**Kick-off: stationary pneumatic three-jaw chuck, 165 mm**

Machine builders who buy our workholding want a chuck that stays still on a machining-centre table and grips round work for milling and drilling. They fit it into their own machines, so it must drop onto their existing tables, valves and jaws. We plan 600 a year, as a middle-priced product.

**Performance**
- Total grip 21 kN at 6 bar, measured half-way up the standard jaws; highest pressure 7 bar.
- Travel 2.6 mm per jaw.
- Work 23 to 165 mm across, up to 20 kg.

**Room**
- At most 150 mm high with jaws, and 18 kg.
- Everything within a 240 mm circle, except the air fittings, which may reach 140 mm from the axis.
- Nothing may go below the table's surface.

**Fixed interfaces** (angles anticlockwise from above, air side at 270°)
- Table, on a 185 mm circle: four M10 screws from above at 45° and every 90°; six M10 threads at 0° and every 60°; two 10 H7 dowel holes at 150° and 330°. A 25 mm setting ring, 4 mm high, open inside and slotted through its side, stands in the middle.
- Jaws at 90°, 210° and 330°, taking top jaws with 1.5 mm × 60° serration, 12 mm tongue and M10 screws 20 mm apart.
- M8 threads for work stops at 55 and 73 mm radius, on 30°, 150° and 270°.
- Air from the builder's 5/2 valve through two 8 mm tubes. No electrics.

**Use**
- Flood coolant and fine chips all day.
- One greasing point, reached from above.
- Some builders pass a bar or tube up the middle and need 18 mm clear. The others want it shut.

We are a precision machine shop. At this volume we can't pay for large dies, and one fitter builds each chuck with hand tools.

# The design

**What the brief comes down to**

Each jaw must press with 7 kN at 6 bar. At 7 bar that becomes 21 × 7/6 / 3 = 8.2 kN, applied well above the guides, so tilting matters as much as thrust. The 20 kg workpiece weighs only 196 N, so grip sizes the guides and weight doesn't. Heights below are from the table unless I say otherwise.

**1. Getting 21 kN from 6 bar**

One cylinder per jaw would be simplest. But 7,000 N / 0.6 MPa is 11,700 mm², a 122 mm bore. With 31 mm jaws above it, that already passes 150 mm. A separate cylinder under the table is ruled out. I therefore put one central piston in the body and multiply its thrust with a wedge.

- The bore is 135 mm round a 45 mm stem. The closing area is π/4 × (135² − 45²) = 12,720 mm², which gives 7.6 kN at 6 bar and 8.9 kN at 7 bar.
- A larger bore has no room. The table screws' 16 mm heads come in to 84.5 mm radius. The body stops at 82.5 mm, and its 15 mm wall must hold screws and an air way.
- A 125 mm bore gives only 6.4 kN of thrust, and the grip falls to about 18 kN.

**2. The wedge angle**

I take 10° and a 15 mm stroke: 15 × tan 10° = 2.64 mm per jaw. With friction of 0.1 (5.7°), the wedge gives 7.63 / tan 15.7° = 27.1 kN. The grip acts up to 48 mm above the wedge's pull, and the guides are about 40 mm long. Guide friction then leaves (27.1 − 0.8) / 1.24 = 21.2 kN with the jaws closed, which is the worst position.

A 12° wedge would shorten the stroke, but the same sum gives 19 kN. A smaller angle would need a longer stroke and a taller body. At 10° the wedge doesn't lock, so air pressure must hold the work.

**3. T-wedges that pull and push**

Each master jaw carries a T-shaped wedge in an inclined groove of the plunger. The groove's lips pull the jaw inward as the plunger sinks, and its floor pushes the jaw out as it rises. No springs are needed.

- At 7 bar each wedge pulls 8.9 / 3 / tan 15.7°, or about 10.5 kN.
- With the jaws closed, 13.2 mm of wedge height is engaged. The lips bear on two strips 3.4 mm wide, at about 120 MPa.
- The sides of the grooves are half rounds of 8.2 mm, because a sharp corner would concentrate stress at the lips' roots. I estimate 450 MPa there, nearly three quarters of the core's yield stress; the lips' fatigue is still to be worked out and tested.
- The plunger is 16MnCr5; the master jaws are 18CrNiMo7-6, for its stronger core. Both are case-hardened and ground: hard where they slide, tough inside.

**4. Holding the jaws down**

Two wings on each master jaw run in slots 45 mm wide, 16 to 30 mm below the face. They carry the tilting moment into the body. Play is 0.04 mm. The body is hardened 42CrMo4, because the slots are its guides.

The top jaws are soft C45, so that the user can bore them to the work. Turned round, with their screws at 45.5 and 65.5 mm radius, they span 30.5 to 102.5 mm. A step bored for 165 mm work then leaves 20 mm of metal behind it.

**5. A clear way through the piston**

A fixed sleeve with a 20 mm bore passes through plunger and piston, and O-rings seal round it. It is one piece with the cover. Cut from bar, that piece would start at 5 kg and end at about 0.3 kg, so it is investment cast from a small wax die. A plug closes the top. A groove in the mounting face vents the bore through the setting ring's slot, so leaking air can't build up under the plug.

**6. Chips, coolant and grease**

- A guard plate on each jaw slides 0.2 mm above the cover and hides the gap behind it.
- What gets past falls into a gutter round the stem's bore and leaves by a 6 mm drain at the back.
- One sunk nipple feeds all three jaws. At each end of the stroke its port meets a drilling to a ring groove in the plunger, and branches lead on to wedges and wings. The chuck is therefore greased empty, fully open or fully closed.

**7. Air without loose pipes**

A block on the flange turns two Rc 1/4 ports down into drilled ways. The left port closes the jaws, through the body wall to a groove under the cylinder's roof. The right one opens them, from beneath the piston. There are no cables, and the only hoses are the builder's two tubes.

**8. Closing the cylinder**

The flange plate is also the cylinder's lower end. A spigot centres the body, a spring pin lines up the air holes, and nine M6 screws hold the joint. Opening at 7 bar parts it with 0.7 × 13,820 mm² = 9.7 kN, or 1.1 kN a screw. The flange is 203 mm across, so that the table screws' heads sit fully on it.

**Making 600 a year**

- Body, flange plate, piston, plunger and plug: turned from bar, then drilled or milled as needed.
- Master jaws, top jaws, T-nuts and air block: milled from bar.
- Guards: laser-cut sheet, bevelled and nickel plated.
- Cover: cast, then turned and ground where seals run.
- Ground after hardening: body, plunger and master jaws. The master jaws' M3 threads are masked during hardening.
- Bought: screws, O-rings, spring pin, taper plugs, grease nipple, push-in fittings and thread tape.

**Assembly by one fitter**

1. Plug the cross drillings; fit the stem seal.
2. Slide the master jaws in from outside, short of home. Push the plunger straight down: its stem sets the jaws, and 1 mm lead-ins thread the wedges.
3. Push the piston up onto the stem; fit six M5 screws with thread locker.
4. Fit the flange plate with pin and seals; tighten nine screws crosswise.
5. Lower the cover's sleeve through and screw the cover down; fit nipple, plug and guards.
6. Fit air block and fittings, then T-nuts and top jaws.
7. Grease, cycle, test for leaks, measure stroke and grip.

Top jaws, guards, cover and air block come off from above. The piston seal needs the chuck off the table.

**Check against the brief**

| Target | Verdict |
|---|---|
| 21 kN at 6 bar | To be tested; 21.2 kN calculated, a thin margin: it spares 0.1 kN of thrust for seal friction, not yet worked out. If that is too little, the wedge needs a smaller angle and a longer stroke |
| 7 bar | Not met yet: the master jaw works at about four fifths of its yield stress, too near for a part loaded at every grip; the wedge stresses are to be tested |
| 2.6 mm per jaw | Not shown yet: 2.64 mm less 0.04 mm of wedge play leaves 2.60 mm, so the 15 mm stroke must be toleranced upward only |
| Work 23 to 165 mm | Met (the noses close to 16 mm), with jaws bored, and turned round for the largest |
| 20 kg | Met; at a friction of 0.15 the grip holds about 3 kN, against 196 N |
| 150 mm high | Met, 131 mm |
| 240 mm circle | Met, 216 mm at the air block's corners |
| Fittings within 140 mm | Met, 124 mm |
| 18 kg | Met, about 16 kg |
| Nothing below the table | Met; the base screws' heads end 1 mm above it |
| Table, jaw, stop and air interfaces | Met: M10 and 10 H7 holes on 185 mm; 1.5 mm × 60° serration, 12 mm tongue, M10 at 20 mm; M8 at 55 and 73 mm; 8 mm fittings; the sleeve ends 5 mm up, clear of the 4 mm setting ring |
| No electrics | Met |
| 18 mm clear way, or shut | Met, 20 mm with the plug out |
| One greasing point from above | Met |
| Coolant and chips | Open: the stem lacks a wiper; to be tested with one |
| Middle price | Not costed; parts and fitting hours have to be priced |
| No large dies, one fitter, hand tools | Met: one small wax die; only screws, push fits and a pin to drive in |

**Weak spots that must go before release**

The model doesn't have these changes yet: its master jaws still have the slimmer neck, and its air block lacks the check valve and hand vent.

- The master jaw is most stressed where its neck rises to the guard's ledge. With a 3 mm radius I estimate 620 MPa at 7 bar, jaws almost open. The core of 16MnCr5 would yield at about that stress. That of 18CrNiMo7-6 yields at about 780 MPa, and 620 / 780 = 0.79 leaves only a fifth in hand. This needs a fatigue test. Before that, the jaw needs a stouter neck, worked out to stay well below yield, together with the plunger's slots that it runs in; that may cost room under the guard.
- If the air fails, the grip goes: holding the work then is a need not met yet. A pilot-operated check valve with a hand vent must therefore go into the air block, within the 240 mm circle, to keep the closing air in until the opening line has pressure. Its seat, its pilot piston and the larger block round them have to be worked out; how long the grip then lasts is to be tested.

**Weak spots still open**

- The stem has no wiper and relies on guards, gutter and drain. The 6 mm roof has no room for one beside the seal, so it must be made thicker.
- Only its O-ring steadies the centre plug. A positive hold, such as a thread in the sleeve's mouth, has to be worked out.

design.py (build123d, millimetres) builds the pieces and their assembly, and ends with product, the parts list, where each made piece names the folder of its shop programs. Part 1 of 2:

FILE: design.py
"""Stationary pneumatic three-jaw wedge chuck, 165 mm, with its jaws closed."""

from collections import namedtuple
from math import atan2, cos, degrees, hypot, pi, radians, sin, tan

from build123d import *


# A hole: drill, its depth at full diameter, the countersunk mouth, and the thread with its pitch and depth.
HoleSize = namedtuple("HoleSize", "drill depth mouth tap pitch tap_depth", defaults=(0, 0, 0, 0))
# An O-ring (bore, cord) and its groove (diameter at the bottom, width).
Seal = namedtuple("Seal", "bore cord root width")
Screw = namedtuple("Screw", "d length")
DRILL_POINT = 118
EDGE = 0.5
LEAD_IN, LEAD_IN_LENGTH = 0.8, 1.4  # where an O-ring enters

# Plays of fits, on diameter or width, taken off the inner piece
GUIDE_PLAY = 0.04
RUNNING_PLAY = 0.05
SEALED_PLAY = 0.1
GAP = 0.3  # between faces that do not guide

# Nitrile O-rings
PISTON_SEAL = Seal(124.6, 5.7, 125, 7.5)  # JIS B 2401 P125, a moving seal, in its JIS B 2406 groove
SLEEVE_SEAL = Seal(24.7, 3.5, 30.9, 4.3)  # JIS B 2401 P25
STEM_SEAL = Seal(44.5, 2.5, 49.2, 3.3)
JOINT_SEAL = Seal(44.5, 2, 48, 2.7)
BASE_SEAL = Seal(132, 1.5, 132.7, 2)
PLUG_SEAL = Seal(15.5, 3, 16, 4.1)
PORT_SEAL = Seal(5, 1.5, 8, 1.2)  # a face seal: its recess is 8 across and 1.2 deep

# Screws, class 12.9 (the guards' 10.9, the centre screw 4.8)
JAW_SCREW, COVER_SCREW, BLOCK_SCREW, CENTRE_SCREW = Screw(10, 30), Screw(4, 8), Screw(6, 30), Screw(6, 10)
BASE_SCREW, PISTON_SCREW, GUARD_SCREW = Screw(6, 20), Screw(5, 12), Screw(3, 8)

# Flange plate; heights from the mounting face
FLANGE_D, FLANGE_H, FLANGE_EDGE = 203, 15, 1
MOUNT_PCD = 185
MOUNT_HOLE, MOUNT_HOLE_ANGLES = HoleSize(11, FLANGE_H, 12.5), range(45, 360, 90)
MOUNT_THREAD, MOUNT_THREAD_ANGLES = HoleSize(8.5, FLANGE_H, 10.6, 10, 1.5, FLANGE_H), range(0, 360, 60)
MOUNT_DOWEL, MOUNT_DOWEL_ANGLES = HoleSize(10, FLANGE_H, 11.5), (150, 330)  # 10 H7
SPIGOT_H, SPIGOT_BORE, SPIGOT_SEAL_Z = 4.5, 116, 17.5
FOOT_SEAL_Z = 10
VENT_W, VENT_DEPTH, VENT_ANGLE = 4, 0.8, 90  # keeps the central bore open to the air on a flat table
BASE_SCREW_R, BASE_SCREW_ANGLES = 75, range(30, 360, 40)
BASE_SCREW_HOLE = HoleSize(6.6, FLANGE_H)
BASE_SCREW_SEAT = HoleSize(11, 7, 11.6)
BASE_SCREW_THREAD = HoleSize(5, 17, 6.6, 6, 1, 14)
# The spigot centres the body; a spring pin, tight in the plate and loose in the body, clocks their air holes
PIN_D, PIN_LENGTH, PIN_WALL, PIN_ANGLE = 6, 14, 1.2, 90
PIN_SEAT, PIN_HOLE = HoleSize(PIN_D, 9, 6.8), HoleSize(6.8, 7, 7.6)

# Body; depths from its face
BODY_D, FACE_Z, BODY_EDGE = 165, 95, 2
BODY_H = FACE_Z - FLANGE_H
JAW_ANGLES = (210, 90, 330)
WEB_ANGLES = (30, 150, 270)
STOP_RADII, STOP_THREAD = (55, 73), HoleSize(6.8, 18, 8.4, 8, 1.25, 14)  # M8 for work stops
SLOT_W, SLOT_DEPTH = 31, 34
WING_W, WING_TOP, WING_BOTTOM = 45, 16, 30
MOUTH_LEAD = 0.6  # round the mouths of the slots
CYLINDER_D, ROOF_DEPTH = 135, 48
RELIEF_D, RELIEF_W = CYLINDER_D + 2, 3  # wheel run-out and air gallery under the roof
HEAD_D, HEAD_BORE_DEPTH, STEM_D = 77, 42, 45
# Coolant and fines fall into a gutter round the stem's collar, and leave by a drain at the back
GUTTER_R, GUTTER_W, GUTTER_DEPTH, GUTTER_CORNER = 33, 10, 1.5, 1
DRAIN, DRAIN_ANGLE, DRAIN_DEPTH = HoleSize(6, BODY_D / 2 - GUTTER_R - 1), 60, 40.7
MARK_R, MARK_FROM, MARK_TO, MARK_DEPTH, MARKS = 68.5, 16.3, 19.3, 0.2, 4

# Wedge drive
STROKE, WEDGE_ANGLE = 15, 10
WEDGE_RATIO = tan(radians(WEDGE_ANGLE))
JAW_STROKE = STROKE * WEDGE_RATIO
MARK_RADII = [MARK_R + k * JAW_STROKE / (MARKS - 1) for k in range(MARKS)]
WEDGE_R = 21.4  # inner face of the wedge at the slot's floor
WEDGE_W, WEDGE_T, NECK_W, NECK_T = 20, 8, 8, 8.5
WEDGE_TOP = 5.8  # below the face
STEP_R = 3  # where the neck's top rises to the chip guard's ledge
NECK_R, ROOT_R = 2, 0.5  # at the roots of the neck and of the wings
NECK_SLOT_W, GROOVE_W = NECK_W + 2 * NECK_R, WEDGE_W + 2 * GAP
WEDGE_LEAD = 1  # on the entering edges of wedges, lips, wings and flanks

# Piston; heights from the underside of its rim
RIM_H, PISTON_SEAL_Z = 11.5, 5.25
PISTON_Z = FLANGE_H + SPIGOT_H
PISTON_H = FACE_Z - ROOF_DEPTH - STROKE - PISTON_Z
STOP_RING_D = 60
BOSS_D, BOSS_H, BOSS_BORE = 100, 3.5, 46
PISTON_WEB_Z, PISTON_WEB, PISTON_BORE = 1.5, 4, 26
SOCKET_Z = PISTON_WEB_Z + PISTON_WEB
JOINT_SEAL_Z = 8.5
PISTON_SCREW_R, PISTON_SCREW_ANGLES = 17.5, range(0, 360, 60)
PISTON_SCREW_HOLE = HoleSize(5.5, PISTON_WEB)

# Wedge plunger; depths from its top
PLUNGER_H, HEAD_H, PLUNGER_SEAL_DEPTH = 49.5, 21, 32.5
PLUNGER_Z = PISTON_Z + SOCKET_Z + PLUNGER_H
GROOVE_Z = FACE_Z - SLOT_DEPTH - PLUNGER_Z
GROOVE_SIDE_D = 8.2  # each side of a T-groove is a reamed half round
GROOVE_SIDES = [(WEDGE_T / 2, side * GROOVE_W / 2) for side in (-1, 1)]
PISTON_SCREW_THREAD = HoleSize(4.2, 12, 5.4, 5, 0.8, 9.5)

# Jaw joint: 1.5 x 60 degree serration, 12 mm tongue, two M10 screws at 20 mm (the 6 inch metric standard)
TOOTH_PITCH, TOOTH_ANGLE, TOOTH_CREST = 1.5, 60, 0.4
TOOTH_ROOT = TOOTH_PITCH / 4 / tan(radians(TOOTH_ANGLE / 2))
TOOTH_ROOT_R = 0.1  # of the ground teeth
SERRATION_Z = 5  # pitch line above the face
TONGUE_W, JAW_SCREW_PITCH = 12, 20

# Top jaw; from its nose and the serration's pitch line
JAW_L, JAW_W, JAW_H = 72, 31, 31
NOSE_R, NOSE_W, NOSE_ANGLE = 8, 12, 30
NOSE_L = (JAW_W - NOSE_W) / 2 * tan(radians(NOSE_ANGLE))
JAW_RELIEF_L, JAW_RELIEF_H = 31.5, 1
JAW_GROOVES = round((JAW_L - JAW_RELIEF_L) / TOOTH_PITCH) + 1
JAW_SLOT_H = 4.5
JAW_HEEL = 15
JAW_SCREW_X = (JAW_L - JAW_HEEL - JAW_SCREW_PITCH, JAW_L - JAW_HEEL)
JAW_SCREW_SEAT, JAW_SCREW_HOLE = HoleSize(17, 19.5, 18.5), HoleSize(11, JAW_H)

# Master jaw; radii with the chuck closed, heights from the face
MASTER_END, WING_BEVEL, WING_EDGE = 78.5, 2, 1
MASTER_W, MASTER_WING_W = SLOT_W - GUIDE_PLAY, WING_W - GAP
WING_UPPER, WING_LOWER = -WING_TOP - GUIDE_PLAY / 2, GUIDE_PLAY / 2 - WING_BOTTOM
WEDGE_IN, WEDGE_OUT, SHOULDER = GUIDE_PLAY / 2, WEDGE_T - GUIDE_PLAY / 2, WEDGE_T + NECK_T  # square to the slope
MASTER_STEP = NOSE_R + JAW_RELIEF_L + 2.5 * TOOTH_PITCH
MASTER_GROOVES = int((MASTER_END - MASTER_STEP) / TOOTH_PITCH) + 1
LEDGE_R, LEDGE_Z = 33.5, 0.2  # carries the chip guard
T_SLOT_W, T_SLOT_TOP, T_SLOT_FLOOR = 18.5, 7, 14.5
TONGUE_SLOT_END, T_SLOT_END = 41, 44  # centres of the slots' round ends
RUN_OUT_W, RUN_OUT_DEPTH = 4, 0.6  # for the grinding wheel, at the wings' roots
FLANK_LEAD_ANGLE, FLANK_LEAD_DEPTH = 30, 13

# T-nut; from its inner screw and its shoulder
NUT_FROM, NUT_TO, NUT_NOSE = -7.5, 28.5, 6
NUT_W, NUT_FOOT, NUT_TONGUE = 17, 5.5, 15
NUT_TONGUE_W = TONGUE_W - RUNNING_PLAY
NUT_THREAD = HoleSize(8.5, NUT_FOOT + NUT_TONGUE, 10.2, 10, 1.5, NUT_FOOT + NUT_TONGUE)

# Chip guard; from its inner edge
GUARD_R, GUARD_L, GUARD_W, GUARD_T = 22.7, 20, 38, 2.5
GUARD_LAND, GUARD_ANGLE = 0.4, 30
GUARD_NOTCH_X, GUARD_NOTCH_W, GUARD_NOTCH_R = 14, 13, 2  # clears the T-nut
GUARD_SCREW_X, GUARD_SCREW_Y = 14.8, 11
GUARD_SCREW_HOLE = HoleSize(3.4, GUARD_T, 6.72)  # for ISO 10642 M3
GUARD_SCREW_THREAD = HoleSize(2.5, 8, 3.3, 3, 0.5, 6.5)

# Cover with its sleeve, and the centre plug; depths from the face
COVER_D = 96
COVER_T = 5  # clears the wedges, and the plunger when it is up
COVER_SCREW_R, COVER_SCREW_SEAT = 42.5, HoleSize(8, 4)
COVER_SCREW_HOLE = HoleSize(4.5, COVER_T)
COVER_SCREW_THREAD = HoleSize(3.3, 11, 4.4, 4, 0.7, 8.5)
COVER_EDGE = 0.3
NOTCH_R, NOTCH_W, NOTCH_CORNER = 30, SLOT_W + 1, 3
SLEEVE_D, SLEEVE_BORE, SLEEVE_L = 25, 20, 90
PLUG_D = 21
PLUG_L, PLUG_SEAL_DEPTH = 20, 10.5
CENTRE_HEAD_D, CENTRE_HEAD_RIM = 12, 0.3  # JIS B 1111 M6
PLUG_THREAD = HoleSize(5, 15, CENTRE_HEAD_D + 2 * CENTRE_HEAD_RIM, 6, 1, 12)  # pulls the plug out; the screw keeps it clean

# Air block; from the middle of its underside
BLOCK_W, BLOCK_T, BLOCK_H, BLOCK_FACE = 66, 20, 30, 103
BLOCK_Y = BLOCK_T / 2 - BLOCK_FACE
BLOCK_HOLE_Y, BLOCK_SCREW_X = 2.5, 11
BLOCK_SCREW_SEAT, BLOCK_SCREW_HOLE = HoleSize(10.5, 8, 11), HoleSize(6.6, BLOCK_H)
BLOCK_SCREW_THREAD = HoleSize(5, 12, 6.6, 6, 1, 9.5)
PORT_X, PORT_Z = 23.5, 15
# PT 1/4 (ISO 7 Rc 1/4): drilled 11 and cut 11 deep with the 1 : 16 taper tap, to the gauge diameter at the mouth.
# Inside the block, port and fitting are drawn plain at the diameter of the thread's small end
PORT_GAUGE_D, PORT_TAPER, PORT_THREAD_L = 13.157, 1 / 16, 11
PORT = HoleSize(11, 14.5, 13.8, round(PORT_GAUGE_D - PORT_TAPER * PORT_THREAD_L, 2), 1.337, PORT_THREAD_L)
FITTING_THREAD_L, FITTING_STAND_OFF = 10, 2.5
TAPE_T, TAPE_L = 0.5, 1.8

# Air ways: the left port closes the jaws and the right one opens them
AIR_D, AIR_Z = 5, 8
AIR_SPREAD = degrees(atan2(PORT_X, -BLOCK_Y - BLOCK_HOLE_Y))
CLOSE_ANGLE, OPEN_ANGLE = 270 - AIR_SPREAD, 270 + AIR_SPREAD
FEED_R, RISER_R, OPEN_R = hypot(PORT_X, BLOCK_Y + BLOCK_HOLE_Y), 74, 54.5
BLOCK_DROP = HoleSize(AIR_D, PORT_Z - 3)
FLANGE_DROP = HoleSize(AIR_D - 0.5, FLANGE_H - AIR_Z)
CLOSE_WAY = HoleSize(AIR_D, FLANGE_D / 2 - RISER_R + 3, 0, 6, 1, 8)
OPEN_WAY = HoleSize(AIR_D, FLANGE_D / 2 - OPEN_R + 1, 0, 6, 1, 8)
CROSS_DEPTH = ROOF_DEPTH + RELIEF_W / 2
RISER = HoleSize(3.5, BODY_H - CROSS_DEPTH + 2.5)
CROSS_PLUG, CROSS_WAY = HoleSize(5, 9.5, 0, 6, 1, 8), HoleSize(2.8, 15)
DRILLING_PLUG_L, DRILLING_PLUG_SUNK = 6, 0.3

# Grease ways. The chuck is greased empty, with its jaws open or closed: at each end of the stroke the body's port meets
# one of two unbroken rings round the sleeve, in the plunger's bore. Three equal branches lead from the ring to the
# wedges, and on through each master jaw to both lips and to both faces of both wings
NIPPLE_R, NIPPLE_ANGLE, NIPPLE_SEAT = 70, 15, HoleSize(16, 10, 16.5)  # takes a grease coupler 15 across
GREASE_DEPTH = 23.5  # the plunger's head covers this level through the whole stroke
NIPPLE_THREAD = HoleSize(5, GREASE_DEPTH - NIPPLE_SEAT.depth - 1, 6.4, 6, 1, 7.5)
GREASE_WAY = HoleSize(5, 36, 0, 6, 1, 8)
GREASE_D = 3
GREASE_PORT = HoleSize(GREASE_D, (BODY_D - HEAD_D) / 2 + 1 - GREASE_WAY.depth)  # on from the end of the way
GREASE_RING = Seal(0, 0, SLEEVE_D + GREASE_D, GREASE_D)
GREASE_LEVELS = [FACE_Z - GREASE_DEPTH - PLUNGER_Z - lift for lift in (0, STROKE)]
RING_WAY = HoleSize(GREASE_D - 0.5, (HEAD_D - GREASE_RING.root) / 2 + EDGE)
WING_FEED_R, WING_FEED_Y, LIP_FEED_Y = 46, 18.4, 7.4
JAW_WAY, JAW_CROSS_WAY = HoleSize(GREASE_D, 27.5), HoleSize(2.5, MASTER_WING_W / 2)
WING_FEED, LIP_FEED = HoleSize(2, WING_BOTTOM - WING_TOP), HoleSize(1.5, WEDGE_T + 0.5)
GREASE_GROOVE_D, WEDGE_GROOVE_DEPTH, WING_GROOVE_DEPTH = 2.5, 0.8, 0.4  # round-bottomed
WING_GROOVE_FROM, WING_GROOVE_TO = 42, 70

# Air comes from a 5/2 valve outside the chuck, which has no electrics.
PRESSURE, TOP_PRESSURE, GRIP = 0.6, 0.7, 21000
CLOSING_AREA = pi / 4 * (CYLINDER_D**2 - STEM_D**2)


def polar(radius, angle, z=0.0):
    return radius * cos(radians(angle)), radius * sin(radians(angle)), z


def ring_of(radius, angles, z=0.0):
    return [polar(radius, angle, z) for angle in angles]


def pair(x, y, z):
    return [(-x, y, z), (x, y, z)]


def from_below(points):
    return [Pos(*point) * Rot(180, 0, 0) for point in points]


def on_rim(diameter, angle, z):
    """The mouth of a radial hole in a round wall, its z axis pointing outward."""
    return Rot(0, 0, angle) * Pos(diameter / 2, 0, z) * Rot(0, 90, 0)


def wedge_plane(z):
    """Square to the wedge's slope, with x = 0 on the wedge's inner face."""
    slope = radians(WEDGE_ANGLE)
    return Plane((WEDGE_R, 0, z), x_dir=(cos(slope), 0, sin(slope)), z_dir=(-sin(slope), 0, cos(slope)))


def wedge_x(offset, z):
    """The radius, at z above the face, of a plane that lies offset behind the wedge's inner face."""
    return WEDGE_R + offset / cos(radians(WEDGE_ANGLE)) - (z + SLOT_DEPTH) * WEDGE_RATIO


def lead_in(offset, z, out, up):
    """What a chamfer takes off a sloping face's edge, in side view; the metal lies toward out and up (1 or -1)."""
    x, reach = wedge_x(offset, z), WEDGE_LEAD + EDGE
    return [(x + out * reach, z - up * EDGE), (x - out * EDGE, z + up * reach), (x - out * EDGE, z - up * EDGE)]


def groove(seal, radius, z, way=1):
    """The four corners of an O-ring groove in a turned outline that runs up (1) or down (-1)."""
    first, last = z - way * seal.width / 2, z + way * seal.width / 2
    return [(radius, first), (seal.root / 2, first), (seal.root / 2, last), (radius, last)]


def both_sides(half):
    """A whole outline from its half on the +y side."""
    return [(x, -y) for x, y in half] + half[::-1]


def turned(outline):
    """A solid of revolution about z from its (radius, z) corners."""
    with BuildPart() as solid:
        with BuildSketch(Plane.XZ):
            Polygon(*outline, align=None)
        revolve(axis=Axis.Z)
    return solid.part


def drill(size, places, flat=False):
    """Cuts a hole, with its mouth and thread, down the z axis of each place in the piece being built."""
    core, wide = size.drill / 2, (size.tap or size.drill) / 2
    mouth = max(size.mouth / 2, wide)
    point = 0 if flat else core / tan(radians(DRILL_POINT / 2))
    outline = [(0, 1.5), (mouth, 1.5)]
    if mouth > wide:
        outline += [(mouth, 0), (wide, wide - mouth)]
    if 0 < size.tap_depth < size.depth:
        outline += [(wide, -size.tap_depth), (core, -size.tap_depth), (core, -size.depth)]
    else:
        outline += [(wide, -size.depth)]
    cutter = turned(outline + [(0, -size.depth - point)])
    with Locations(*places):
        add(cutter, mode=Mode.SUBTRACT)


def vee(depth, angle, length, root=0):
    """A V groove along y, centred, its root on z = 0 and its opening upward."""
    half = depth * tan(radians(angle / 2))
    with BuildPart() as cutter:
        with BuildSketch(Plane.XZ):
            Polygon((0, 0), (half, depth), (-half, depth), align=None)
            if root:
                fillet(vertices().sort_by(Axis.Y)[0], root)
        extrude(amount=length / 2, both=True)
    return cutter.part


def grease_groove(length):
    """A round-bottomed groove along x, centred on the origin."""
    with BuildPart() as cutter:
        with BuildSketch():
            SlotCenterToCenter(length, GREASE_GROOVE_D)
            split(bisect_by=Plane.XZ)
        revolve(axis=Axis.X)
    return cutter.part


CLOSE_MOUTH = on_rim(FLANGE_D, CLOSE_ANGLE, AIR_Z)
OPEN_MOUTH = on_rim(FLANGE_D, OPEN_ANGLE, AIR_Z)
CROSS_MOUTH = on_rim(BODY_D, CLOSE_ANGLE, -CROSS_DEPTH)
GREASE_MOUTH = on_rim(BODY_D, NIPPLE_ANGLE, -GREASE_DEPTH)
GREASE_WAY_END = GREASE_MOUTH * Pos(0, 0, -GREASE_WAY.depth)
DRAIN_MOUTH = on_rim(BODY_D, DRAIN_ANGLE, -DRAIN_DEPTH)
RING_MOUTHS = [on_rim(HEAD_D - RUNNING_PLAY, angle, z) for z in GREASE_LEVELS for angle in (NIPPLE_ANGLE, *JAW_ANGLES)]
JAW_PORT_R = wedge_x(WEDGE_IN, -GREASE_DEPTH)
LIP_LEAD_R = wedge_x(WEDGE_T, PLUNGER_Z - HEAD_H - FACE_Z) - EDGE
# Lead-ins of the master jaw, each with the half width at which it begins
WEDGE_LEAD_IN, LIP_LEAD_IN = (lead_in(WEDGE_IN, -WEDGE_TOP, 1, -1), 0), (lead_in(WEDGE_OUT, -WEDGE_TOP, -1, -1), NECK_SLOT_W / 2 - 1)
WING_LEAD_INS = [(lead_in(SHOULDER, z, 1, up), MASTER_W / 2 - RUN_OUT_DEPTH) for z, up in ((WING_UPPER, -1), (WING_LOWER, 1))]
FLANK_LEAD_IN = [(LEDGE_R + k * WEDGE_LEAD / tan(radians(FLANK_LEAD_ANGLE)), MASTER_W / 2 + (k - 1) * WEDGE_LEAD) for k in (-1, 2)]
# How far out the jaws stand while the plunger's stem passes between their wedges
JAW_WAITING = (STEM_D - RUNNING_PLAY) / 2 - wedge_x(WEDGE_IN, -WEDGE_TOP - WEDGE_LEAD)
SEALED_DROPS = ring_of(FEED_R, (CLOSE_ANGLE, OPEN_ANGLE), FLANGE_H) + [polar(RISER_R, CLOSE_ANGLE, FLANGE_H)]
BLOCK_SCREWS = pair(BLOCK_SCREW_X, BLOCK_Y + BLOCK_HOLE_Y, FLANGE_H)
GUARD_SCREWS = [(GUARD_R + GUARD_SCREW_X, side * GUARD_SCREW_Y, LEDGE_Z) for side in (-1, 1)]
JAW_OUTLINE = both_sides([(0, NOSE_W / 2), (NOSE_L, JAW_W / 2), (JAW_L, JAW_W / 2)])
NUT_OUTLINE = both_sides([(NUT_FROM, NUT_W / 2 - NUT_NOSE), (NUT_FROM + NUT_NOSE, NUT_W / 2), (NUT_TO, NUT_W / 2)])


def make_flange_plate():
    """Mounting flange and lower end of the cylinder. Origin: middle of the mounting face."""
    bore, rim, spigot = SLEEVE_D / 2, FLANGE_D / 2, (CYLINDER_D - RUNNING_PLAY) / 2
    with BuildPart() as plate:
        with BuildSketch(Plane.XZ):
            Polygon(
                (bore + EDGE, 0), (rim - FLANGE_EDGE, 0), (rim, FLANGE_EDGE),
                (rim, FLANGE_H - FLANGE_EDGE), (rim - FLANGE_EDGE, FLANGE_H), (spigot, FLANGE_H),
                *groove(BASE_SEAL, spigot, SPIGOT_SEAL_Z),
                (spigot, PISTON_Z - EDGE), (spigot - EDGE, PISTON_Z),
                (SPIGOT_BORE / 2 + EDGE, PISTON_Z), (SPIGOT_BORE / 2, PISTON_Z - EDGE), (SPIGOT_BORE / 2, FLANGE_H),
                (bore + LEAD_IN, FLANGE_H), (bore, FLANGE_H - LEAD_IN_LENGTH),
                *groove(SLEEVE_SEAL, bore, FOOT_SEAL_Z, -1), (bore, EDGE),
                align=None,
            )
        revolve(axis=Axis.Z)
        # To the machine's table
        drill(MOUNT_HOLE, ring_of(MOUNT_PCD / 2, MOUNT_HOLE_ANGLES, FLANGE_H))
        drill(MOUNT_THREAD, ring_of(MOUNT_PCD / 2, MOUNT_THREAD_ANGLES, FLANGE_H))
        drill(MOUNT_DOWEL, ring_of(MOUNT_PCD / 2, MOUNT_DOWEL_ANGLES, FLANGE_H))
        # To the body and the air block
        drill(BASE_SCREW_HOLE, from_below(ring_of(BASE_SCREW_R, BASE_SCREW_ANGLES)))
        drill(BASE_SCREW_SEAT, from_below(ring_of(BASE_SCREW_R, BASE_SCREW_ANGLES)), flat=True)
        drill(PIN_SEAT, [polar(BASE_SCREW_R, PIN_ANGLE, FLANGE_H)])
        drill(BLOCK_SCREW_THREAD, BLOCK_SCREWS)
        # Air ways
        drill(CLOSE_WAY, [CLOSE_MOUTH])
        drill(OPEN_WAY, [OPEN_MOUTH])
        drill(FLANGE_DROP, SEALED_DROPS + [polar(OPEN_R, OPEN_ANGLE, FLANGE_H)])
        drill(HoleSize(PORT_SEAL.root, PORT_SEAL.width), SEALED_DROPS, flat=True)
        with BuildSketch():
            Rectangle(rim, VENT_W, VENT_ANGLE, align=(Align.MIN, Align.CENTER))
        extrude(amount=VENT_DEPTH, mode=Mode.SUBTRACT)
    return plate.part


def make_body():
    """Cylinder below, plunger bore and three jaw guides above. Origin: middle of the face."""
    rim, cylinder, head, stem = BODY_D / 2, CYLINDER_D / 2, HEAD_D / 2, STEM_D / 2
    tick = vee(2 * MARK_DEPTH, 90, MARK_TO - MARK_FROM + 2 * MARK_DEPTH)
    bridge = vee(2 * MARK_DEPTH, 90, MARK_RADII[2] - MARK_RADII[1])
    with BuildPart() as body:
        with BuildSketch(Plane.XZ):
            Polygon(
                (cylinder + LEAD_IN, -BODY_H), (rim - EDGE, -BODY_H), (rim, EDGE - BODY_H),
                (rim, -BODY_EDGE), (rim - BODY_EDGE, 0),
                (COVER_D / 2 + COVER_EDGE, 0), (COVER_D / 2, -COVER_EDGE), (COVER_D / 2, -COVER_T),
                (head + EDGE, -COVER_T), (head, -COVER_T - EDGE), (head, -HEAD_BORE_DEPTH),
                (stem + EDGE, -HEAD_BORE_DEPTH), (stem, -HEAD_BORE_DEPTH - EDGE),
                *groove(STEM_SEAL, stem, -(HEAD_BORE_DEPTH + ROOF_DEPTH) / 2, -1),
                (stem, EDGE - ROOF_DEPTH), (stem + EDGE, -ROOF_DEPTH),
                (RELIEF_D / 2, -ROOF_DEPTH), (RELIEF_D / 2, -ROOF_DEPTH - RELIEF_W),
                (cylinder, -ROOF_DEPTH - RELIEF_W), (cylinder, LEAD_IN_LENGTH - BODY_H),
                align=None,
            )
        revolve(axis=Axis.Z)
        # Stepped jaw guides
        for angle in JAW_ANGLES:
            with BuildSketch(Plane.YZ.rotated((0, 0, angle))):
                Rectangle(SLOT_W, 2 * SLOT_DEPTH)
                with Locations((0, -(WING_TOP + WING_BOTTOM) / 2)):
                    Rectangle(WING_W, WING_BOTTOM - WING_TOP)
            extrude(amount=BODY_D, mode=Mode.SUBTRACT)
        wall = body.faces().filter_by(GeomType.CYLINDER).sort_by(SortBy.AREA)[-1]
        mouths = wall.edges().filter_by_position(Axis.Z, -SLOT_DEPTH - 1, -BODY_EDGE - 1)
        chamfer(mouths, MOUTH_LEAD)
        # Gutter and drain
        with BuildSketch(Plane.XZ):
            with Locations((GUTTER_R, -HEAD_BORE_DEPTH)):
                RectangleRounded(GUTTER_W, 2 * GUTTER_DEPTH, GUTTER_CORNER)
        revolve(axis=Axis.Z, mode=Mode.SUBTRACT)
        drill(DRAIN, [DRAIN_MOUTH])
        # Stroke scale: both ends, and a bracket round the middle third, where work is gripped
        with Locations(*[Rot(0, 0, angle) for angle in JAW_ANGLES]):
            with Locations(*[(r, (MARK_FROM + MARK_TO) / 2, -MARK_DEPTH) for r in MARK_RADII]):
                add(tick, mode=Mode.SUBTRACT)
            with Locations((MARK_R + JAW_STROKE / 2, MARK_TO, -MARK_DEPTH)):
                add(bridge, rotation=(0, 0, 90), mode=Mode.SUBTRACT)
        # Face
        for radius in STOP_RADII:
            drill(STOP_THREAD, ring_of(radius, WEB_ANGLES))
        drill(COVER_SCREW_THREAD, ring_of(COVER_SCREW_R, WEB_ANGLES, -COVER_T))
        # Grease way
        drill(NIPPLE_SEAT, [polar(NIPPLE_R, NIPPLE_ANGLE)], flat=True)
        drill(NIPPLE_THREAD, [polar(NIPPLE_R, NIPPLE_ANGLE, -NIPPLE_SEAT.depth)])
        drill(GREASE_WAY, [GREASE_MOUTH])
        drill(GREASE_PORT, [GREASE_WAY_END])
        # Underside and closing air way
        drill(BASE_SCREW_THREAD, from_below(ring_of(BASE_SCREW_R, BASE_SCREW_ANGLES, -BODY_H)))
        drill(PIN_HOLE, from_below([polar(BASE_SCREW_R, PIN_ANGLE, -BODY_H)]))
        drill(RISER, from_below([polar(RISER_R, CLOSE_ANGLE, -BODY_H)]))
        drill(CROSS_PLUG, [CROSS_MOUTH])
        drill(CROSS_WAY, [CROSS_MOUTH])
    return body.part


def make_piston():
    """Origin: on the axis, level with the underside of the rim."""
    rim, socket, bore = (CYLINDER_D - SEALED_PLAY) / 2, STEM_D / 2, PISTON_BORE / 2
    with BuildPart() as piston:
        with BuildSketch(Plane.XZ):
            Polygon(
                (bore, PISTON_WEB_Z), (BOSS_BORE / 2, PISTON_WEB_Z), (BOSS_BORE / 2, EDGE - BOSS_H), (BOSS_BORE / 2 + EDGE, -BOSS_H),
                (BOSS_D / 2 - EDGE, -BOSS_H), (BOSS_D / 2, EDGE - BOSS_H), (BOSS_D / 2, 0),
                (rim - EDGE, 0), (rim, EDGE), *groove(PISTON_SEAL, rim, PISTON_SEAL_Z),
                (rim, RIM_H - EDGE), (rim - EDGE, RIM_H),
                (STOP_RING_D / 2 + PISTON_H - RIM_H, RIM_H), (STOP_RING_D / 2, PISTON_H),
                (socket + EDGE, PISTON_H), (socket, PISTON_H - EDGE),
                *groove(JOINT_SEAL, socket, JOINT_SEAL_Z, -1), (socket, SOCKET_Z), (bore, SOCKET_Z),
                align=None,
            )
        revolve(axis=Axis.Z)
        drill(PISTON_SCREW_HOLE, from_below(ring_of(PISTON_SCREW_R, PISTON_SCREW_ANGLES, PISTON_WEB_Z)))
    return piston.part


def make_wedge_plunger():
    """A head with three inclined T-grooves on a hollow stem. Origin: middle of its top."""
    head, stem, bore = (HEAD_D - RUNNING_PLAY) / 2, (STEM_D - RUNNING_PLAY) / 2, SLEEVE_D / 2
    start = (Align.MIN, Align.CENTER)
    with BuildPart() as plunger:
        with BuildSketch(Plane.XZ):
            Polygon(
                (bore + EDGE, -PLUNGER_H), (stem - LEAD_IN, -PLUNGER_H), (stem, LEAD_IN_LENGTH - PLUNGER_H),
                (stem, -HEAD_H), (head - EDGE, -HEAD_H), (head, EDGE - HEAD_H), (head, -EDGE), (head - EDGE, 0),
                (bore + EDGE, 0), (bore, -EDGE), *[corner for z in GREASE_LEVELS for corner in groove(GREASE_RING, bore, z, -1)],
                *groove(SLEEVE_SEAL, bore, -PLUNGER_SEAL_DEPTH, -1), (bore, EDGE - PLUNGER_H),
                align=None,
            )
        revolve(axis=Axis.Z)
        # T-grooves; their round sides hold the lips' roots to 450 MPa at the highest pressure, with the jaws closed
        for angle in JAW_ANGLES:
            with BuildSketch(Plane(Rot(0, 0, angle) * wedge_plane(GROOVE_Z).location)):
                Rectangle(WEDGE_T, GROOVE_W, align=start)
                Rectangle(WEDGE_T + NECK_T, NECK_SLOT_W, align=start)
                with Locations(*GROOVE_SIDES):
                    Circle(GROOVE_SIDE_D / 2)
                with Locations((WEDGE_T + NECK_T - GAP, 0)):
                    Rectangle(NECK_T, WING_W, align=start)
            extrude(amount=HEAD_H, both=True, mode=Mode.SUBTRACT)
        # Lead-ins under the lips
        with BuildSketch(Plane.XY.offset(-HEAD_H)):
            with PolarLocations(LIP_LEAD_R, len(JAW_ANGLES), JAW_ANGLES[0]):
                SlotCenterToCenter(GROOVE_W, 2 * (WEDGE_LEAD + EDGE), rotation=90)
        extrude(amount=WEDGE_LEAD + EDGE / 2, taper=45, mode=Mode.SUBTRACT)
        drill(RING_WAY, RING_MOUTHS)
        drill(PISTON_SCREW_THREAD, from_below(ring_of(PISTON_SCREW_R, PISTON_SCREW_ANGLES, -PLUNGER_H)))
    return plunger.part


def make_master_jaw():
    """Winged slide with a T-wedge. Origin: the chuck's axis in the body's face; x runs outward."""
    side, tip, top = MASTER_W / 2, MASTER_WING_W / 2, SERRATION_Z + TOOTH_CREST
    upper, lower, root = WING_UPPER, WING_LOWER, side - RUN_OUT_DEPTH
    half = [(root, GAP - SLOT_DEPTH), (root, lower), (tip - WING_EDGE, lower), (tip, lower + WING_EDGE),
            (tip, upper - WING_EDGE), (tip - WING_EDGE, upper), (root, upper), (root, upper + RUN_OUT_W),
            (side, upper + RUN_OUT_W), (side, top)]
    tooth_gap = vee(TOOTH_ROOT + TOOTH_CREST + 0.1, TOOTH_ANGLE, WING_W, TOOTH_ROOT_R)
    wedge_groove, wing_groove = grease_groove(2 * LIP_FEED_Y), grease_groove(WING_GROOVE_TO - WING_GROOVE_FROM)
    pointer = vee(2 * MARK_DEPTH, 90, 2 * SERRATION_Z)
    with BuildPart() as jaw:
        with BuildSketch(Plane.YZ):
            Polygon(*half, *[(-y, z) for y, z in half[::-1]], align=None)
            fillet(vertices().filter_by_position(Axis.X, -root - 0.1, root + 0.1).filter_by_position(Axis.Y, -WING_BOTTOM, 0), ROOT_R)
        extrude(amount=MASTER_END)
        # T-wedge
        with BuildSketch(wedge_plane(-SLOT_DEPTH)):
            Polygon(*both_sides([(WEDGE_IN, WEDGE_W / 2), (WEDGE_OUT, WEDGE_W / 2), (WEDGE_OUT, NECK_W / 2),
                                 (SHOULDER, NECK_W / 2), (SHOULDER, WING_W), (MASTER_END, WING_W)]), align=None)
            fillet(vertices().filter_by_position(Axis.Y, -NECK_SLOT_W / 2, NECK_SLOT_W / 2), NECK_R)
        extrude(amount=BODY_H, both=True, mode=Mode.INTERSECT)
        # Steps under the cover and the chip guard
        with BuildSketch(Plane.XZ):
            Polygon((0, -WEDGE_TOP), (LEDGE_R, -WEDGE_TOP), (LEDGE_R, LEDGE_Z), (MASTER_STEP, LEDGE_Z),
                    (MASTER_STEP, top), (0, top), align=None)
            fillet(vertices().group_by(Axis.Y)[0].sort_by(Axis.X)[-1], STEP_R)
        extrude(amount=WING_W, both=True, mode=Mode.SUBTRACT)
        # The wings' ends are bevelled toward the body's wall
        with BuildSketch():
            Polygon((MASTER_END, side), (MASTER_END, tip), (MASTER_END - WING_BEVEL, tip), align=None)
            mirror(about=Plane.XZ)
        extrude(amount=SLOT_DEPTH, both=True, mode=Mode.SUBTRACT)
        # Lead-ins on the wedge's top, and on the inner ends of wings and flanks
        for corner, begin in (WEDGE_LEAD_IN, LIP_LEAD_IN, *WING_LEAD_INS):
            for hand in (-1, 1):
                with BuildSketch(Plane.XZ.offset(-hand * begin)):
                    Polygon(*corner, align=None)
                extrude(amount=WING_W, dir=(0, hand, 0), mode=Mode.SUBTRACT)
        with BuildSketch(Plane.XY.offset(-FLANK_LEAD_DEPTH)):
            Polygon(*FLANK_LEAD_IN, (FLANK_LEAD_IN[0][0], FLANK_LEAD_IN[1][1]), align=None)
            mirror(about=Plane.XZ)
        extrude(amount=FLANK_LEAD_DEPTH + top, dir=(0, 0, 1), mode=Mode.SUBTRACT)
        for width, end, height in ((TONGUE_W, TONGUE_SLOT_END, top), (T_SLOT_W, T_SLOT_END, -T_SLOT_TOP)):
            with BuildSketch(Plane.XY.offset(-T_SLOT_FLOOR)):
                SlotCenterPoint((MASTER_END, 0), (end, 0), width)
            extrude(amount=T_SLOT_FLOOR + height, mode=Mode.SUBTRACT)
        # Serration, ground after hardening
        with Locations(*[(MASTER_STEP + k * TOOTH_PITCH, 0, SERRATION_Z - TOOTH_ROOT) for k in range(MASTER_GROOVES)]):
            add(tooth_gap, mode=Mode.SUBTRACT)
        # Grease ways: across the wedge's inner face, through its flange to the lips, and through its neck to the wings
        with Locations((JAW_PORT_R + WEDGE_GROOVE_DEPTH - GREASE_GROOVE_D / 2, 0, -GREASE_DEPTH)):
            add(wedge_groove, rotation=(0, 0, 90), mode=Mode.SUBTRACT)
        port = Pos(JAW_PORT_R, 0, -GREASE_DEPTH) * Rot(0, -90, 0)
        drill(JAW_WAY, [port])
        drill(LIP_FEED, [Pos(0, hand * LIP_FEED_Y, 0) * port for hand in (-1, 1)])
        with Locations((WING_FEED_R, 0, -GREASE_DEPTH)):
            Cylinder(JAW_CROSS_WAY.drill / 2, WING_W, rotation=(90, 0, 0), mode=Mode.SUBTRACT)
        drill(WING_FEED, [(WING_FEED_R, hand * WING_FEED_Y, upper) for hand in (-1, 1)])
        proud = GREASE_GROOVE_D / 2 - WING_GROOVE_DEPTH
        with Locations(*[((WING_GROOVE_FROM + WING_GROOVE_TO) / 2, hand * WING_FEED_Y, z)
                         for hand in (-1, 1) for z in (upper + proud, lower - proud)]):
            add(wing_groove, mode=Mode.SUBTRACT)
        # Pointer for the stroke scale
        with Locations((MARK_R, side - MARK_DEPTH, SERRATION_Z)):
            add(pointer, rotation=(-90, 0, 0), mode=Mode.SUBTRACT)
        drill(GUARD_SCREW_THREAD, GUARD_SCREWS)
    return jaw.part


def make_top_jaw():
    """Soft jaw, to be bored to the work. Origin: under the nose, on the serration's pitch line."""
    tooth_gap = vee(TOOTH_ROOT + TOOTH_CREST + 0.1, TOOTH_ANGLE, 2 * JAW_W)
    with BuildPart() as jaw:
        with BuildSketch(Plane.XY.offset(-TOOTH_CREST)):
            Polygon(*JAW_OUTLINE, align=None)
        extrude(amount=JAW_H + TOOTH_CREST)
        chamfer(jaw.edges().group_by(Axis.Z)[-1], EDGE)
        # Relief under the nose, tongue slot and serration
        Box(2 * JAW_RELIEF_L, JAW_W, 2 * JAW_RELIEF_H, mode=Mode.SUBTRACT)
        Box(2 * JAW_L, TONGUE_W, 2 * JAW_SLOT_H, mode=Mode.SUBTRACT)
        with Locations(*[(JAW_RELIEF_L + k * TOOTH_PITCH, 0, TOOTH_ROOT) for k in range(JAW_GROOVES)]):
            add(tooth_gap, rotation=(180, 0, 0), mode=Mode.SUBTRACT)
        screws = [(x, 0, JAW_H) for x in JAW_SCREW_X]
        drill(JAW_SCREW_HOLE, screws)
        drill(JAW_SCREW_SEAT, screws, flat=True)
    return jaw.part


def make_t_nut():
    """Origin: on the inner screw's axis, level with the shoulders."""
    with BuildPart() as nut:
        with BuildSketch(Plane.XY.offset(-NUT_FOOT)):
            Polygon(*NUT_OUTLINE, align=None)
        extrude(amount=NUT_FOOT + NUT_TONGUE)
        with BuildSketch():
            with GridLocations(0, NUT_TONGUE_W + NUT_W, 1, 2):
                Rectangle(2 * NUT_TO, NUT_W)
        extrude(amount=NUT_TONGUE, mode=Mode.SUBTRACT)
        drill(NUT_THREAD, [(0, 0, NUT_TONGUE), (JAW_SCREW_PITCH, 0, NUT_TONGUE)])
    return nut.part


def make_chip_guard():
    """Rides on the master jaw, just clear of the cover. Origin: under the middle of its inner edge."""
    ramp = (GUARD_T - GUARD_LAND) / tan(radians(GUARD_ANGLE))
    with BuildPart() as guard:
        with BuildSketch():
            Rectangle(GUARD_L, GUARD_W, align=(Align.MIN, Align.CENTER))
            with Locations((GUARD_NOTCH_X, 0)):
                RectangleRounded(GUARD_L, GUARD_NOTCH_W, GUARD_NOTCH_R, align=(Align.MIN, Align.CENTER), mode=Mode.SUBTRACT)
        extrude(amount=GUARD_T)
        with BuildSketch(Plane.XZ):
            Polygon((0, GUARD_LAND), (ramp, GUARD_T), (0, GUARD_T), align=None)
        extrude(amount=GUARD_W, both=True, mode=Mode.SUBTRACT)
        drill(GUARD_SCREW_HOLE, [(GUARD_SCREW_X, side * GUARD_SCREW_Y, GUARD_T) for side in (-1, 1)])
    return guard.part


def cover_openings():
    """Cuts the jaw notches into the cover being built."""
    with BuildPart() as notch:
        Box(COVER_D / 2, NOTCH_W, 4 * COVER_T, align=(Align.MIN, Align.CENTER, Align.CENTER))
        fillet(notch.edges().filter_by(Axis.Z), NOTCH_CORNER)
    with Locations(*[Rot(0, 0, angle) for angle in JAW_ANGLES]):
        with Locations((NOTCH_R, 0, 0)):
            add(notch.part, mode=Mode.SUBTRACT)


def make_cover():
    """Closes the plunger bore; its sleeve carries the central bore through the cylinder. Origin: middle of its top."""
    rim, sleeve, bore, seat = (COVER_D - GAP) / 2, (SLEEVE_D - SEALED_PLAY) / 2, SLEEVE_BORE / 2, PLUG_D / 2
    with BuildPart() as cover:
        with BuildSketch(Plane.XZ):
            Polygon(
                (bore + EDGE, -SLEEVE_L), (sleeve - LEAD_IN, -SLEEVE_L), (sleeve, LEAD_IN_LENGTH - SLEEVE_L),
                (sleeve, -COVER_T), (rim - EDGE, -COVER_T), (rim, EDGE - COVER_T),
                (rim, -COVER_EDGE), (rim - COVER_EDGE, 0), (seat + EDGE, 0), (seat, -LEAD_IN_LENGTH),
                (seat, -PLUG_L), (bore, -PLUG_L), (bore, EDGE - SLEEVE_L),
                align=None,
            )
        revolve(axis=Axis.Z)
        cover_openings()
        drill(COVER_SCREW_HOLE, ring_of(COVER_SCREW_R, WEB_ANGLES))
        drill(COVER_SCREW_SEAT, ring_of(COVER_SCREW_R, WEB_ANGLES), flat=True)
    return cover.part


def make_centre_plug():
    """Origin: middle of its top."""
    rim = (PLUG_D - SEALED_PLAY) / 2
    with BuildPart() as plug:
        with BuildSketch(Plane.XZ):
            Polygon(
                (0, -PLUG_L), (rim - COVER_EDGE / 2, -PLUG_L), (rim, EDGE - PLUG_L),
                *groove(PLUG_SEAL, rim, -PLUG_SEAL_DEPTH), (rim, -COVER_EDGE), (rim - COVER_EDGE, 0), (0, 0),
                align=None,
            )
        revolve(axis=Axis.Z)
        drill(PLUG_THREAD, [(0, 0, 0)])
    return plug.part


def make_air_block():
    """Turns the two ports down into the flange plate. Origin: middle of its underside."""
    with BuildPart() as block:
        with BuildSketch():
            Rectangle(BLOCK_W, BLOCK_T)
        extrude(amount=BLOCK_H)
        chamfer(block.edges().group_by(Axis.Z)[-1], EDGE)
        drill(BLOCK_SCREW_HOLE, pair(BLOCK_SCREW_X, BLOCK_HOLE_Y, BLOCK_H))
        drill(BLOCK_SCREW_SEAT, pair(BLOCK_SCREW_X, BLOCK_HOLE_Y, BLOCK_H), flat=True)
        drill(PORT, [Pos(*point) * Rot(90, 0, 0) for point in pair(PORT_X, -BLOCK_T / 2, PORT_Z)])
        drill(BLOCK_DROP, from_below(pair(PORT_X, BLOCK_HOLE_Y, 0)))
    return block.part


# Bought parts

def hex_socket(key, top, depth):
    """Cuts a key's socket into the screw being built."""
    with BuildSketch(Plane.XY.offset(top)) as socket:
        RegularPolygon(key / 2, 6, major_radius=False)
    extrude(socket.sketch, amount=-depth, mode=Mode.SUBTRACT)


def make_cap_screw(d, length):
    """ISO 4762."""
    head, key = {4: (7, 3), 5: (8.5, 4), 6: (10, 5), 10: (16, 8)}[d]
    with BuildPart() as screw:
        Cylinder(head / 2, d, align=(Align.CENTER, Align.CENTER, Align.MIN))
        chamfer(screw.edges().group_by(Axis.Z)[-1], d / 10)
        Cylinder(d / 2, length, align=(Align.CENTER, Align.CENTER, Align.MAX))
        chamfer(screw.edges().group_by(Axis.Z)[0], EDGE)
        hex_socket(key, d, 0.55 * d)
    return screw.part


def make_countersunk_screw(d, length):
    """ISO 10642."""
    head, key = 1.12 * d, {3: 2}[d]
    with BuildPart() as screw:
        add(turned([(0, -length), (0.4 * d, -length), (d / 2, d / 10 - length), (d / 2, d / 2 - head), (head, 0), (0, 0)]))
        hex_socket(key, 0, 0.44 * d)
    return screw.part


def make_centre_screw():
    """JIS B 1111 countersunk, with a No. 3 cross recess."""
    (d, length), head = CENTRE_SCREW, CENTRE_HEAD_D / 2
    with BuildPart() as screw:
        add(turned([(0, -length), (d / 2 - EDGE, -length), (d / 2, EDGE - length), (d / 2, d / 2 - head - CENTRE_HEAD_RIM),
                    (head, -CENTRE_HEAD_RIM), (head, 0), (0, 0)]))
        for plane in (Plane.XZ, Plane.YZ):
            with BuildSketch(plane):
                Polygon((-3.4, 0), (-1, -3.3), (1, -3.3), (3.4, 0), align=None)
            extrude(amount=0.6, both=True, mode=Mode.SUBTRACT)
    return screw.part


def make_drilling_plug():
    """Hexagon socket plug with a DIN 158 M6 taper thread, drawn at its major diameter."""
    with BuildPart() as plug:
        Cylinder(CROSS_PLUG.tap / 2, DRILLING_PLUG_L, align=(Align.CENTER, Align.CENTER, Align.MAX))
        chamfer(plug.edges().group_by(Axis.Z)[0], EDGE)
        hex_socket(3, 0, 2.3)
    return plug.part


def make_spring_pin():
    """ISO 8752, 6.5 across when free; drawn closed to its hole over its whole length."""
    with BuildPart() as pin:
        Cylinder(PIN_D / 2, PIN_LENGTH, align=(Align.CENTER, Align.CENTER, Align.MIN))
        chamfer(pin.edges().filter_by(GeomType.CIRCLE), EDGE)
        with BuildSketch():
            Circle(PIN_D / 2 - PIN_WALL)
            Rectangle(GAP, PIN_D, align=(Align.CENTER, Align.MIN))
        extrude(amount=PIN_LENGTH, mode=Mode.SUBTRACT)
    return pin.part


def make_o_ring(seal):
    with BuildPart() as ring:
        Torus((seal.bore + seal.cord) / 2, seal.cord / 2)
    return ring.part


def make_grease_nipple():
    """DIN 71412 A, M6 x 1. Origin: the face under its hexagon."""
    with BuildPart() as nipple:
        add(turned([(1, -5.5), (2.5, -5.5), (3, -5), (3, 3), (2.3, 3.6), (2.3, 4.8), (3.25, 6), (3.25, 7.2),
                    (2.2, 9.3), (1, 9.3)]))
        with BuildSketch():
            RegularPolygon(3.5, 6, major_radius=False)
            Circle(1, mode=Mode.SUBTRACT)
        extrude(amount=3)
        with Locations((0, 0, 8.2)):
            Sphere(1.2)
    return nipple.part


def make_fitting():
    """Brass body of a straight push-in fitting, R 1/4 for 8 mm tube. Origin: the face under its hexagon."""
    thread, gauge = PORT.tap / 2, PORT_GAUGE_D / 2
    with BuildPart() as fitting:
        add(turned([(3, -FITTING_THREAD_L), (thread - 1, -FITTING_THREAD_L), (thread, 1 - FITTING_THREAD_L),
                    (thread, -FITTING_STAND_OFF), (gauge, -FITTING_STAND_OFF), (gauge, 0),
                    (6.9, 0), (8.2, 0.7), (8.2, 7.3), (6.9, 8), (6.8, 9.5), (6, 10), (6, 11.5), (5, 11.5), (5, 8),
                    (5.6, 8), (5.6, 7), (4, 7), (4, -4), (3, -4)]))
        with BuildSketch():
            RegularPolygon(7, 6, major_radius=False)
        extrude(amount=2 * FITTING_THREAD_L, both=True, mode=Mode.INTERSECT)
    return fitting.part


def make_release_ring():
    """The fitting's plastic release sleeve, from the same origin."""
    with BuildPart() as ring:
        add(turned([(4.1, 7), (5.6, 7), (5.6, 8), (5, 8), (5, 12.3), (7, 12.3), (7, 14.3), (4.6, 14.3), (4.1, 13.8)]))
        fillet(ring.edges().filter_by(GeomType.CIRCLE).group_by(SortBy.RADIUS)[-1], EDGE)
    return ring.part


def make_thread_tape():
    """The turns of sealing tape that stand out of the port, from the same origin."""
    with BuildPart() as tape:
        with BuildSketch(Plane.XY.offset(-FITTING_STAND_OFF)):
            Circle(PORT_GAUGE_D / 2 + TAPE_T)
            Circle(PORT_GAUGE_D / 2, mode=Mode.SUBTRACT)
        extrude(amount=TAPE_L)
    return tape.part


def copies(name, count, first=1):
    return [f"{name}-{k}" for k in range(first, first + count)]


def put(names, way, travel, **more):
    return {"put": [names] if isinstance(names, str) else names, "from": list(way), "travel": travel, **more}


def outward(place):
    return tuple(place.z_axis.direction)


def black_screw(standard, screw):
    return {"bought": f"{standard} M{screw.d}x{screw.length}", "finish": "blackened steel"}


def o_ring(seal):
    return {"bought": f"ORING {seal.bore}x{seal.cord}", "material": "rubber NBR"}

if __name__ == "__main__":
    face = Pos(0, 0, FACE_Z)
    block = Pos(0, BLOCK_Y, FLANGE_H)
    slots = [face * Rot(0, 0, angle) for angle in JAW_ANGLES]
    jaws = [slot * Pos(NOSE_R, 0, SERRATION_Z) for slot in slots]
    ports = [Pos(*point) * Rot(90, 0, 0) for point in pair(PORT_X, -BLOCK_FACE - FITTING_STAND_OFF, FLANGE_H + PORT_Z)]
    mouths = [CLOSE_MOUTH, OPEN_MOUTH, face * CROSS_MOUTH, face * GREASE_MOUTH]
    jaw_screws = [jaw * Pos(x, 0, JAW_H - JAW_SCREW_SEAT.depth) for jaw in jaws for x in JAW_SCREW_X]
    guard_screws = [slot * Pos(x, y, z + GUARD_T) for slot in slots for x, y, z in GUARD_SCREWS]
    base_screws = from_below(ring_of(BASE_SCREW_R, BASE_SCREW_ANGLES, BASE_SCREW_SEAT.depth))
    piston_screws = from_below(ring_of(PISTON_SCREW_R, PISTON_SCREW_ANGLES, PISTON_Z + PISTON_WEB_Z))
    cover_screws = [face * Pos(*point) for point in ring_of(COVER_SCREW_R, WEB_ANGLES, -COVER_SCREW_SEAT.depth)]
    block_screws = [Pos(x, y, z + BLOCK_H - BLOCK_SCREW_SEAT.depth) for x, y, z in BLOCK_SCREWS]

    master_jaw, top_jaw, t_nut, chip_guard = make_master_jaw(), make_top_jaw(), make_t_nut(), make_chip_guard()
    jaw_screw, guard_screw = make_cap_screw(*JAW_SCREW), make_countersunk_screw(*GUARD_SCREW)
    base_screw, piston_screw = make_cap_screw(*BASE_SCREW), make_cap_screw(*PISTON_SCREW)
    cover_screw, block_screw = make_cap_screw(*COVER_SCREW), make_cap_screw(*BLOCK_SCREW)
    sleeve_seal, port_seal = make_o_ring(SLEEVE_SEAL), make_o_ring(PORT_SEAL)
    fitting, release_ring, thread_tape = make_fitting(), make_release_ring(), make_thread_tape()
    drilling_plug = make_drilling_plug()

    assembly = Compound(children=[
        Pos(0, 0, 0) * make_flange_plate(),  # Flange plate-1
        face * make_body(),  # Body-1
        face * make_cover(),  # Cover-1
        face * make_centre_plug(),  # Centre plug-1
        block * make_air_block(),  # Air block-1
        Pos(0, 0, PISTON_Z) * make_piston(),  # Piston-1
        Pos(0, 0, PLUNGER_Z) * make_wedge_plunger(),  # Wedge plunger-1
        *[slot * master_jaw for slot in slots],  # Master jaw
        *[jaw * top_jaw for jaw in jaws],  # Top jaw
        *[slot * Pos(NOSE_R + JAW_SCREW_X[0], 0, -T_SLOT_TOP) * t_nut for slot in slots],  # T-nut
        *[slot * Pos(GUARD_R, 0, LEDGE_Z) * chip_guard for slot in slots],  # Chip guard
        *[place * jaw_screw for place in jaw_screws],  # Jaw screw
        *[place * guard_screw for place in guard_screws],  # Guard screw
        *[place * base_screw for place in base_screws],  # Base screw
        *[place * piston_screw for place in piston_screws],  # Piston screw
        *[place * cover_screw for place in cover_screws],  # Cover screw
        *[place * block_screw for place in block_screws],  # Block screw
        face * make_centre_screw(),  # Centre screw-1
        Pos(*polar(BASE_SCREW_R, PIN_ANGLE, FLANGE_H - PIN_SEAT.depth)) * make_spring_pin(),  # Spring pin-1
        *[mouth * Pos(0, 0, -DRILLING_PLUG_SUNK) * drilling_plug for mouth in mouths],  # Drilling plug
        face * Pos(*polar(NIPPLE_R, NIPPLE_ANGLE, -NIPPLE_SEAT.depth)) * make_grease_nipple(),  # Grease nipple-1
        *[port * fitting for port in ports],  # Fitting
        *[port * release_ring for port in ports],  # Release ring
        *[port * thread_tape for port in ports],  # Thread tape
        Pos(0, 0, PISTON_Z + PISTON_SEAL_Z) * make_o_ring(PISTON_SEAL),  # Piston seal-1
        face * Pos(0, 0, -(HEAD_BORE_DEPTH + ROOF_DEPTH) / 2) * make_o_ring(STEM_SEAL),  # Stem seal-1
        *[Pos(0, 0, z) * sleeve_seal for z in (FOOT_SEAL_Z, PLUNGER_Z - PLUNGER_SEAL_DEPTH)],  # Sleeve seal
        Pos(0, 0, PISTON_Z + JOINT_SEAL_Z) * make_o_ring(JOINT_SEAL),  # Joint seal-1
        Pos(0, 0, SPIGOT_SEAL_Z) * make_o_ring(BASE_SEAL),  # Base seal-1
        face * Pos(0, 0, -PLUG_SEAL_DEPTH) * make_o_ring(PLUG_SEAL),  # Plug seal-1
        *[Pos(x, y, z - PORT_SEAL.width / 2) * port_seal for x, y, z in SEALED_DROPS],  # Port seal
    ])

    UP, DOWN, FRONT = (0, 0, 1), (0, 0, -1), (0, -1, 0)
    RADIAL = {k: polar(1, angle) for k, angle in enumerate(JAW_ANGLES, 1)}
    PUSH_IN = "straight push-in fitting R1/4 for 8 mm tube, 10 bar"
    product = {
        "name": "Stationary pneumatic three-jaw chuck, 165 mm",
        "yearly": 600,
        "pieces": {
            "Flange plate": {"folder": "flange_plate", "material": "steel C45", "finish": "bright steel"},
            "Body": {"folder": "body", "material": "alloy steel 42CrMo4", "finish": "bright steel"},
            "Cover": {"folder": "cover", "material": "cast steel", "finish": "nickel"},
            "Centre plug": {"folder": "centre_plug", "material": "free-cutting steel 11SMnPb30", "finish": "nickel"},
            "Air block": {"folder": "air_block", "material": "steel C45", "finish": "blackened steel"},
            "Piston": {"folder": "piston", "material": "steel C45", "finish": "bright steel"},
            "Wedge plunger": {"folder": "wedge_plunger", "material": "case-hardening steel 16MnCr5", "finish": "bright steel"},
            "Master jaw": {"folder": "master_jaw", "material": "case-hardening steel 18CrNiMo7-6", "finish": "bright steel"},
            "Top jaw": {"folder": "top_jaw", "material": "steel C45", "finish": "bright steel"},
            "T-nut": {"folder": "t_nut", "material": "alloy steel 42CrMo4", "finish": "blackened steel"},
            "Chip guard": {"folder": "chip_guard", "material": "steel DC01", "finish": "nickel"},
            "Jaw screw": black_screw("ISO4762", JAW_SCREW),
            "Guard screw": black_screw("ISO10642", GUARD_SCREW),
            "Base screw": black_screw("ISO4762", BASE_SCREW),
            "Piston screw": black_screw("ISO4762", PISTON_SCREW),
            "Cover screw": black_screw("ISO4762", COVER_SCREW),
            "Block screw": black_screw("ISO4762", BLOCK_SCREW),
            "Centre screw": {"bought": f"cross-recessed countersunk screw JIS B 1111 M{CENTRE_SCREW.d}x{CENTRE_SCREW.length}",
                             "material": "steel", "finish": "blackened steel", "grams": 3,
                             "threads": [{"male": True, "d": CENTRE_SCREW.d, "pitch": PLUG_THREAD.pitch,
                                          "from": [0, 0, (CENTRE_SCREW.d - PLUG_THREAD.mouth) / 2],
                                          "to": [0, 0, -CENTRE_SCREW.length]}]},
            "Spring pin": {"bought": f"slotted spring pin ISO 8752 {PIN_D}x{PIN_LENGTH}", "material": "spring steel",
                           "finish": "blackened steel", "grams": 2},
            "Drilling plug": {"bought": "hexagon socket taper plug M6x1, DIN 158 taper thread with sealant",
                              "material": "steel", "finish": "zinc steel", "grams": 1,
                              "threads": [{"male": True, "d": CROSS_PLUG.tap, "pitch": CROSS_PLUG.pitch,
                                           "from": [0, 0, 0], "to": [0, 0, -DRILLING_PLUG_L]}]},
            "Grease nipple": {"bought": "grease nipple DIN 71412 A M6x1", "material": "steel", "finish": "zinc steel", "grams": 3,
                              "threads": [{"male": True, "d": 6, "pitch": 1, "from": [0, 0, 0], "to": [0, 0, -5.5]}]},
            "Fitting": {"bought": PUSH_IN, "material": "brass", "finish": "brass", "grams": 17,
                        "threads": [{"male": True, "d": PORT.tap, "pitch": PORT.pitch,
                                     "from": [0, 0, 0], "to": [0, 0, -FITTING_THREAD_L]}]},
            "Release ring": {"bought": PUSH_IN, "material": "acetal (POM)", "finish": "#62aef0 plastic", "grams": 0.5},
            "Thread tape": {"bought": "PTFE thread seal tape", "material": "PTFE", "finish": "white plastic", "grams": 0.1},
            "Piston seal": o_ring(PISTON_SEAL),
            "Stem seal": o_ring(STEM_SEAL),
            "Sleeve seal": o_ring(SLEEVE_SEAL),
            "Joint seal": o_ring(JOINT_SEAL),
            "Base seal": o_ring(BASE_SEAL),
            "Plug seal": o_ring(PLUG_SEAL),
            "Port seal": o_ring(PORT_SEAL),
        },
        "bodies": {
            "frame": ["Flange plate-1", "Body-1"],
            "piston": ["Piston-1", "Wedge plunger-1", "Piston seal-1", "Joint seal-1", "Sleeve seal-2", *copies("Piston screw", 6)],
            **{f"jaw {k}": [f"Master jaw-{k}", f"Top jaw-{k}", f"T-nut-{k}", f"Chip guard-{k}",
                            *copies("Jaw screw", 2, 2 * k - 1), *copies("Guard screw", 2, 2 * k - 1)] for k in RADIAL},
        },
        "joins": [
            ["Spring pin-1", "Flange plate-1", "press"],
            # The plug lies on its shoulder, steadied by its O-ring, over a vented bore; its screw is only finger tight
            ["Centre plug-1", "Cover-1", "rests"],
            # The glue is medium thread locker, which a key undoes
            *[[screw, "Wedge plunger-1", "glue"] for screw in copies("Piston screw", 6)],
            *[[screw, f"Master jaw-{k}", "glue"] for k in RADIAL for screw in copies("Guard screw", 2, 2 * k - 1)],
        ],
        "joints": [
            {"name": "piston", "type": "slide", "on": "frame", "moves": "piston",
             "at": [0, 0, PISTON_Z], "axis": UP, "range": [0, STROKE]},
            *[{"name": f"jaw {k}", "type": "slide", "on": "frame", "moves": f"jaw {k}",
               "at": polar(MASTER_STEP, angle, FACE_Z - (WING_TOP + WING_BOTTOM) / 2), "axis": RADIAL[k],
               "range": [0, JAW_STROKE]} for k, angle in enumerate(JAW_ANGLES, 1)],
        ],
        # Each couple is a sliding T-wedge that drives both ways; it does not lock itself, and the air holds the grip
        "couples": [{"follows": f"jaw {k}", "drive": "piston", "ratio": WEDGE_RATIO,
                     "between": [f"Master jaw-{k}", "Wedge plunger-1"]} for k in RADIAL],
        "stops": [{"joint": "piston", "at": 0, "between": ["Piston-1", "Flange plate-1"]},
                  {"joint": "piston", "at": STROKE, "between": ["Piston-1", "Body-1"]}],
        "drives": [{"joint": "piston", "by": ["Body-1", "Piston-1"], "rated": round(PRESSURE * CLOSING_AREA),
                    "peak": round(TOP_PRESSURE * CLOSING_AREA), "speed": 30, "brake": False}],
        "tools": [{"on": "Top jaw-1", "at": [0, 0, FACE_Z + SERRATION_Z + JAW_H / 2], "payload_kg": 20}],
